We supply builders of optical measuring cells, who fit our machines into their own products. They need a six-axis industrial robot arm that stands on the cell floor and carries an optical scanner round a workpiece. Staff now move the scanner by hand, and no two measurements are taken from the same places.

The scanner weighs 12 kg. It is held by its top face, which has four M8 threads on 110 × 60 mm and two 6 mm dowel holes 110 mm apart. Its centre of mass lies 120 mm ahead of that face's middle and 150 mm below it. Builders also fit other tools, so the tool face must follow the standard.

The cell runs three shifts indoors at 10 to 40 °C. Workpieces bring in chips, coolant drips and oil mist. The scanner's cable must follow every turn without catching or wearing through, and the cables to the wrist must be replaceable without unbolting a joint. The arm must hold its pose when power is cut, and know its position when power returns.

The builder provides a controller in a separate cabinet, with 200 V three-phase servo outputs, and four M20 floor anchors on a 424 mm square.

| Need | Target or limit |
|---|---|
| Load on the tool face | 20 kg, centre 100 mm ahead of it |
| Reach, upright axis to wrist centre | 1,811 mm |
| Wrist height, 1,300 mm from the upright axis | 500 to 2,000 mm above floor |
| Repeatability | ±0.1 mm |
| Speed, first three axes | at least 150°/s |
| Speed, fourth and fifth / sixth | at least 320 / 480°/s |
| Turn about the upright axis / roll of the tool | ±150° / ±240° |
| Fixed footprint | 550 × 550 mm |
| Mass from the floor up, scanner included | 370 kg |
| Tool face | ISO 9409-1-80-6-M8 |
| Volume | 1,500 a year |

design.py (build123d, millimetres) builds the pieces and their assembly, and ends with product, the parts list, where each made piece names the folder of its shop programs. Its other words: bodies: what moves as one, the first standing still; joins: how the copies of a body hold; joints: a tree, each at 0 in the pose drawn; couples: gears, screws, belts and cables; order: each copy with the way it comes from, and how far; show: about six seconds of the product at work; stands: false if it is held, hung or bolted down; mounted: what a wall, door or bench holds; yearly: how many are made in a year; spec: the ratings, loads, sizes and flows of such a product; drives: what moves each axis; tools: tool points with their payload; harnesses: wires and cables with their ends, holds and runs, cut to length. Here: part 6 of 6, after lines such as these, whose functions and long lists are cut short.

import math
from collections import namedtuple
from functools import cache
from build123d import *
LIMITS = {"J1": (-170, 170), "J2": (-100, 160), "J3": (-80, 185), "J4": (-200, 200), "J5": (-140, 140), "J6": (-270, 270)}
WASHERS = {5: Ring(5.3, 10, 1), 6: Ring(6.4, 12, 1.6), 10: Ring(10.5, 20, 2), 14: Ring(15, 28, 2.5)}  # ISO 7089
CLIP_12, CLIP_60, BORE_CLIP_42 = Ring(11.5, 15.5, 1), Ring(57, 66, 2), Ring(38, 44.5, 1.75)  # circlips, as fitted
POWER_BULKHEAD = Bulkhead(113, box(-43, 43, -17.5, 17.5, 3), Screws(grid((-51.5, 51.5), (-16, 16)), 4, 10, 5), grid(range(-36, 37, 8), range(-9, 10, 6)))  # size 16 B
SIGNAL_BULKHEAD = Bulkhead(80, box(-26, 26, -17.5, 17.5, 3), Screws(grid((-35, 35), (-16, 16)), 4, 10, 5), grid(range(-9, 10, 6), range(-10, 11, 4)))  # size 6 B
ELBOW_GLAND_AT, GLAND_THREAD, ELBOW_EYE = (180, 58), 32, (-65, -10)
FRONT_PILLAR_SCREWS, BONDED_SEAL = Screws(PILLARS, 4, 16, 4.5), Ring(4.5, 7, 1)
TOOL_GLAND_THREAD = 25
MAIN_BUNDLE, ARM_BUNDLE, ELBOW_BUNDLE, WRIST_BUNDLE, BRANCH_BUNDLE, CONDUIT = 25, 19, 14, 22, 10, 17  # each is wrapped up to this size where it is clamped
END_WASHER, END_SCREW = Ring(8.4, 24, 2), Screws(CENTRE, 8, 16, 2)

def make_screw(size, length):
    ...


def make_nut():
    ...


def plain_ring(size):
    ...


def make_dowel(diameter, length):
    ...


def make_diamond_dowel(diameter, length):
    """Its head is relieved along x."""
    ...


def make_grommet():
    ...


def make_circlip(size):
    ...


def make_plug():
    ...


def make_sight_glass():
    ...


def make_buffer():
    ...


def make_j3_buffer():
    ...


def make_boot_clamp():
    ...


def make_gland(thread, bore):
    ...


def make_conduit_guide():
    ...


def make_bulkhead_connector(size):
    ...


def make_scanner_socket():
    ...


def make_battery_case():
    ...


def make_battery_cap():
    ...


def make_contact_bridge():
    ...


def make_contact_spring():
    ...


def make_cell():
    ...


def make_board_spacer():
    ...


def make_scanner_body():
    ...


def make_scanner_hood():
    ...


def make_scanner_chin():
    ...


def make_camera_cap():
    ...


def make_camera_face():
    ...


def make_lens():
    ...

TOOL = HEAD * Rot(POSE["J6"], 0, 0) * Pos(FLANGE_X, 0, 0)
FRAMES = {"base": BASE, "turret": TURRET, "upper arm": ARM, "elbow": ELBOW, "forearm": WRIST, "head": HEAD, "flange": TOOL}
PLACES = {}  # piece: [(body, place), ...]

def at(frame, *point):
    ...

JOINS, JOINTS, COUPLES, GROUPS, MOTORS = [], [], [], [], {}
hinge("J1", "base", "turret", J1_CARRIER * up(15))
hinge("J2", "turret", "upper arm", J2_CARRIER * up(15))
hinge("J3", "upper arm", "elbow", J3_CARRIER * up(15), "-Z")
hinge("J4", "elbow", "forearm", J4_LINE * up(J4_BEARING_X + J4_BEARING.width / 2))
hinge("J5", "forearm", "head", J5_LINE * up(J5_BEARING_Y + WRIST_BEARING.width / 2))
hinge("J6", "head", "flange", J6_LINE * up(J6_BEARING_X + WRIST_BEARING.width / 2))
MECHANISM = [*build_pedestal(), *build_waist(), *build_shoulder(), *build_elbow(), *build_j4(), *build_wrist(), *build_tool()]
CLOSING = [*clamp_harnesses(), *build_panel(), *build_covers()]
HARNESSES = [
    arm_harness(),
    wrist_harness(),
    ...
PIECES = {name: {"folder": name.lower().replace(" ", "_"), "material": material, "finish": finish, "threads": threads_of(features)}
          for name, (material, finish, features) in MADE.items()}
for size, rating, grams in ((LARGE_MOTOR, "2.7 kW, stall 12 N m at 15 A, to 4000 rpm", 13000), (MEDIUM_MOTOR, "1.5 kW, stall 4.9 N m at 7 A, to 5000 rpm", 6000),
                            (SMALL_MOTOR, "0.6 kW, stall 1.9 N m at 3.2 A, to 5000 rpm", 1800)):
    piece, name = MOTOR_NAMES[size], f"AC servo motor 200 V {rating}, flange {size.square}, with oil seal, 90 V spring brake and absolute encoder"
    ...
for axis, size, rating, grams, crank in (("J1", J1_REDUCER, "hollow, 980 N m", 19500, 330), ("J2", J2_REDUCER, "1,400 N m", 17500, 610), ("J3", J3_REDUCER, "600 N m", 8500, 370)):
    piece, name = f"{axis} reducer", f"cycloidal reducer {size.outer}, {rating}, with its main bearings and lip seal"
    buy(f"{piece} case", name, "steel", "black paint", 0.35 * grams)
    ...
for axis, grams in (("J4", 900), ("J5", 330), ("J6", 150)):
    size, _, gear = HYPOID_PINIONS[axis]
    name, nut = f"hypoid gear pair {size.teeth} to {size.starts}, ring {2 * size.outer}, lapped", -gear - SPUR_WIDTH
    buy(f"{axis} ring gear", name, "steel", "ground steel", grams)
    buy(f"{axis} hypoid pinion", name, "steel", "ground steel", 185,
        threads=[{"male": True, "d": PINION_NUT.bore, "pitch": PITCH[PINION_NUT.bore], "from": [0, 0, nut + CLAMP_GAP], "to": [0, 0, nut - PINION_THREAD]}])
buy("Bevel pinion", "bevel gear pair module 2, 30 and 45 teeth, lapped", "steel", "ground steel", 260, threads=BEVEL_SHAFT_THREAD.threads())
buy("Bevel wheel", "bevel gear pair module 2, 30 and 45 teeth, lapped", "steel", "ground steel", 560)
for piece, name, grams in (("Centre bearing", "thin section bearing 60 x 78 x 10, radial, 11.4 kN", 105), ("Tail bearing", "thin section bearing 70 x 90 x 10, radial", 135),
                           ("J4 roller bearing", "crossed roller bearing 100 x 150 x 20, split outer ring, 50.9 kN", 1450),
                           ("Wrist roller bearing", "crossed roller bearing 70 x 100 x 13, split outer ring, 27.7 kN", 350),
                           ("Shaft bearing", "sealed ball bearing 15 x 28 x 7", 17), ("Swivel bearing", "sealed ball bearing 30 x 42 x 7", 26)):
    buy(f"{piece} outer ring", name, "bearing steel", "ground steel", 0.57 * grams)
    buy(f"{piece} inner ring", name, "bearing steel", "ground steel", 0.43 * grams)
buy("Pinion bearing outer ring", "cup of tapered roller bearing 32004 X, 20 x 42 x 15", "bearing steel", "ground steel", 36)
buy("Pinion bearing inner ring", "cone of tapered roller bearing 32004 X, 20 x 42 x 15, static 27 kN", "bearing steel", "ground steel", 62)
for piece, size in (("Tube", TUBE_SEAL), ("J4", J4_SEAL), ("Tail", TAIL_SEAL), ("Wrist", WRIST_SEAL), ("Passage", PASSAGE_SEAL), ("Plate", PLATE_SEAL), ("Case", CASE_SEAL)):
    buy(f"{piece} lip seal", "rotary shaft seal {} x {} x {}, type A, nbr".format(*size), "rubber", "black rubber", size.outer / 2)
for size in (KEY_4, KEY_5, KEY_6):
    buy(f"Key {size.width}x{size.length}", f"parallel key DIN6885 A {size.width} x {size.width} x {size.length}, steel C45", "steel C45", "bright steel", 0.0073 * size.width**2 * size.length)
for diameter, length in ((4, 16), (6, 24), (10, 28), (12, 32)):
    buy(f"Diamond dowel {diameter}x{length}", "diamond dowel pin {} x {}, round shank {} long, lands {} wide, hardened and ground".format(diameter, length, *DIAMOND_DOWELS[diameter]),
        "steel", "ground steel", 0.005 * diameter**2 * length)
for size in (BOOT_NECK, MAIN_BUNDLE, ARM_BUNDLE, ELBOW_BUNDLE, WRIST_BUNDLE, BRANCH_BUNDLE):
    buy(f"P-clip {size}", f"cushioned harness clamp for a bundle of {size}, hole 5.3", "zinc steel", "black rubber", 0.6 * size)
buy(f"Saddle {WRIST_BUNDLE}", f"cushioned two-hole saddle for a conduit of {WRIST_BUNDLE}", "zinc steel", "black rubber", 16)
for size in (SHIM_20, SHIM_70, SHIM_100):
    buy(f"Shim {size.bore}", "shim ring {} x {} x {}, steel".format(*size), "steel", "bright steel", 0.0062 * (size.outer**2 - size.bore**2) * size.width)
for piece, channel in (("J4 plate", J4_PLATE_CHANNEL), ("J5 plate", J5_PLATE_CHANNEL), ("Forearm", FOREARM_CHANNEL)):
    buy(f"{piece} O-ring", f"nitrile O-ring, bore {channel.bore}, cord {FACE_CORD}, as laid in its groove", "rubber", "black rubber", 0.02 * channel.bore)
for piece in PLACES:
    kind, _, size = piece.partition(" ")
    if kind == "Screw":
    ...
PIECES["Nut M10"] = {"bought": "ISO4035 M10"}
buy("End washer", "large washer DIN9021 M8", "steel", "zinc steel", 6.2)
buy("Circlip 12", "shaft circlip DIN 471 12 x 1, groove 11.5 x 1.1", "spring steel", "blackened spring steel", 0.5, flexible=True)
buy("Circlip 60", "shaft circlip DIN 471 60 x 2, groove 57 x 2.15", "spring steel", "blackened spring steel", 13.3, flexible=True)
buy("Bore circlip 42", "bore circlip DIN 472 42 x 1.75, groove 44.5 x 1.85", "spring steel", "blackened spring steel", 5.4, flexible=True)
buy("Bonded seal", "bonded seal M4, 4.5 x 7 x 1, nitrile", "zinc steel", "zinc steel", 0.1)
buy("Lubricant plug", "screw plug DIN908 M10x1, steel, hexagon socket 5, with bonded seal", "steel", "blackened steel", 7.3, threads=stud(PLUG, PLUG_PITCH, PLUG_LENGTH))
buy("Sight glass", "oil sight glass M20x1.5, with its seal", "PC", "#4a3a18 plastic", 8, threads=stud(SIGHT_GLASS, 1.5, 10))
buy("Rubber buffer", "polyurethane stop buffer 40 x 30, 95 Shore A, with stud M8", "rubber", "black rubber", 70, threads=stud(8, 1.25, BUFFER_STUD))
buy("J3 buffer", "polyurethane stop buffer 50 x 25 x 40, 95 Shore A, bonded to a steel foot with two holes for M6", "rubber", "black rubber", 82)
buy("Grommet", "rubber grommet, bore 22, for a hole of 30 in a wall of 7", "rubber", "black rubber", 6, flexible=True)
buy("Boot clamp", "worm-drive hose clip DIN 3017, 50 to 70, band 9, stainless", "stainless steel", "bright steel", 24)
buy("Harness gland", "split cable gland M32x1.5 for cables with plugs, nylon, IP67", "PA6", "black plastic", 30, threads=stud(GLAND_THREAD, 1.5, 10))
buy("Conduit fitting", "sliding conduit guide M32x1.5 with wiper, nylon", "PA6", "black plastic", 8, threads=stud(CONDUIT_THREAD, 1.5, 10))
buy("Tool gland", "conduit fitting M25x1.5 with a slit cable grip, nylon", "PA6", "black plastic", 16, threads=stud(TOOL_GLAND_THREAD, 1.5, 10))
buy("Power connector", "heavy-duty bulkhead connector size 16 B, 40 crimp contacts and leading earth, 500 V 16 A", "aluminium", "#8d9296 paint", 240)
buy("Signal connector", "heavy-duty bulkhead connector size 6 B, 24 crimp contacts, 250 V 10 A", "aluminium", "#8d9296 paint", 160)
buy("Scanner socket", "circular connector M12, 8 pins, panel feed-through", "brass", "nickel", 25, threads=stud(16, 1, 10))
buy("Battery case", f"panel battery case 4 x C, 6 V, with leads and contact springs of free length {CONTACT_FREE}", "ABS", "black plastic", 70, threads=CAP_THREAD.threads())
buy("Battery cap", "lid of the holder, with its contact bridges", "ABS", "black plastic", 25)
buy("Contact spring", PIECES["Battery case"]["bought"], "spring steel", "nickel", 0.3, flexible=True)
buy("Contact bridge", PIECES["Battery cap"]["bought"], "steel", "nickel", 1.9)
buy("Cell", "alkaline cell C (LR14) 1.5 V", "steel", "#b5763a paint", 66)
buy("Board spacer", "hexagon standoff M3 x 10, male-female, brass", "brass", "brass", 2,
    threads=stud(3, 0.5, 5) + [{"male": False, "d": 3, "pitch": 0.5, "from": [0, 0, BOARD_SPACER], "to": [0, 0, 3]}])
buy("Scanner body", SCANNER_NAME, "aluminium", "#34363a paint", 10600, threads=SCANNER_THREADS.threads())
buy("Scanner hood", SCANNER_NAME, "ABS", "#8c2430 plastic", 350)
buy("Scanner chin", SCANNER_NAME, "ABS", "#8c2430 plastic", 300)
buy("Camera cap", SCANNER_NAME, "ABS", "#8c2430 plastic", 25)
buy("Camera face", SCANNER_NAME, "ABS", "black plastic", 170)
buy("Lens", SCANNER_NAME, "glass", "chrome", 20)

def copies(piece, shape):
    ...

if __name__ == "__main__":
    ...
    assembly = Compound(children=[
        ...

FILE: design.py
        *copies("Screw M10x45", make_screw(10, 45)),  # Screw M10x45
        *copies("Screw M12x25", make_screw(12, 25)),  # Screw M12x25
        *copies("Screw M14x45", make_screw(14, 45)),  # Screw M14x45
        *copies("Screw M16x40", make_screw(16, 40)),  # Screw M16x40
        *copies("Washer M5", plain_ring(WASHERS[5])),  # Washer M5
        *copies("Washer M6", plain_ring(WASHERS[6])),  # Washer M6
        *copies("Washer M10", plain_ring(WASHERS[10])),  # Washer M10
        *copies("Washer M14", plain_ring(WASHERS[14])),  # Washer M14
        *copies("Dowel 6x24", make_dowel(6, 24)),  # Dowel 6x24
        *copies("Dowel 8x20", make_dowel(8, 20)),  # Dowel 8x20
        *copies("Dowel 12x32", make_dowel(12, 32)),  # Dowel 12x32
        *copies("Diamond dowel 4x16", make_diamond_dowel(4, 16)),  # Diamond dowel 4x16
        *copies("Diamond dowel 6x24", make_diamond_dowel(6, 24)),  # Diamond dowel 6x24
        *copies("Diamond dowel 10x28", make_diamond_dowel(10, 28)),  # Diamond dowel 10x28
        *copies("Diamond dowel 12x32", make_diamond_dowel(12, 32)),  # Diamond dowel 12x32
        *copies("Nut M10", make_nut()),  # Nut M10
        *copies("End washer", plain_ring(END_WASHER)),  # End washer
        *copies("Circlip 12", make_circlip(CLIP_12)),  # Circlip 12
        *copies("Circlip 60", make_circlip(CLIP_60)),  # Circlip 60
        *copies("Bore circlip 42", make_circlip(BORE_CLIP_42)),  # Bore circlip 42
        *copies("Bonded seal", plain_ring(BONDED_SEAL)),  # Bonded seal
        *copies("Lubricant plug", make_plug()),  # Lubricant plug
        *copies("Sight glass", make_sight_glass()),  # Sight glass
        *copies("Rubber buffer", make_buffer()),  # Rubber buffer
        *copies("J3 buffer", make_j3_buffer()),  # J3 buffer
        *copies("Grommet", make_grommet()),  # Grommet
        *copies("Boot clamp", make_boot_clamp()),  # Boot clamp
        *copies("Harness gland", make_gland(GLAND_THREAD, ARM_BUNDLE)),  # Harness gland
        *copies("Conduit fitting", make_conduit_guide()),  # Conduit fitting
        *copies("Tool gland", make_gland(TOOL_GLAND_THREAD, CONDUIT)),  # Tool gland
        *copies("Power connector", make_bulkhead_connector(POWER_BULKHEAD)),  # Power connector
        *copies("Signal connector", make_bulkhead_connector(SIGNAL_BULKHEAD)),  # Signal connector
        *copies("Scanner socket", make_scanner_socket()),  # Scanner socket
        *copies("Battery case", make_battery_case()),  # Battery case
        *copies("Battery cap", make_battery_cap()),  # Battery cap
        *copies("Contact spring", make_contact_spring()),  # Contact spring
        *copies("Contact bridge", make_contact_bridge()),  # Contact bridge
        *copies("Cell", make_cell()),  # Cell
        *copies("Board spacer", make_board_spacer()),  # Board spacer
        *copies("Scanner body", make_scanner_body()),  # Scanner body
        *copies("Scanner hood", make_scanner_hood()),  # Scanner hood
        *copies("Scanner chin", make_scanner_chin()),  # Scanner chin
        *copies("Camera cap", make_camera_cap()),  # Camera cap
        *copies("Camera face", make_camera_face()),  # Camera face
        *copies("Lens", make_lens()),  # Lens
    ])

BODIES = {body: [] for body in FRAMES}
for piece, places in PLACES.items():
    for k, (body, _) in enumerate(places, 1):
        BODIES.setdefault(body, []).append(f"{piece}-{k}")

# Rated and peak N m at the joint (motor x ratio x efficiency, or the reducer's own limit), and degrees a second.
RATINGS = {"J1": (980, 2450, 195), "J2": (1310, 3200, 175), "J3": (570, 1500, 180), "J4": (86, 200, 360), "J5": (86, 200, 360), "J6": (55, 120, 550)}
DRIVES = [{"joint": axis, "by": [MOTORS[axis][2], MOTORS[axis][5]], "rated": rated, "peak": peak, "speed": speed, "brake": True} for axis, (rated, peak, speed) in RATINGS.items()]
DRIVES[5]["with"] = "J5"

product = {
    "name": "Six-axis hollow-wrist industrial robot, 20 kg, with optical scanner and pedestal",
    "yearly": 1500,
    "pieces": PIECES,
    "bodies": BODIES,
    "joins": JOINS,
    "joints": JOINTS,  # the ranges of the bare arm; the controller narrows them to keep the scanner off arm and pedestal
    "couples": COUPLES,
    "drives": DRIVES,
    "tools": [{"on": "Tool flange-1", "at": at(TOOL, 0, 0, 0), "payload_kg": 20}],
    "harnesses": HARNESSES,
    # Reducers, wrist and J6 gear case are then filled with grease, the J4 gearbox with oil, and each axis is zeroed by its gauge holes.
    "order": [*GROUPS, *MECHANISM, *CLOSING],
    "show": [
        {"move": {"J1": 70, "J2": 45, "J3": 75, "J4": -13, "J5": 40, "J6": -35}, "seconds": 1.5},
        {"move": {"J1": 45, "J2": 70, "J3": 85, "J4": 40, "J5": 75, "J6": -70}, "seconds": 1.2},
        {"move": {"J1": 175, "J2": 55, "J3": 110, "J4": -70, "J5": 20, "J6": -130}, "seconds": 1.8},
        {"move": dict.fromkeys(LIMITS, 0), "seconds": 1.8},
    ],
    "stands": False,
    "mounted": ["Pedestal foot-1"],
    "spec": {"volts": 200, "grams": 327000},
}
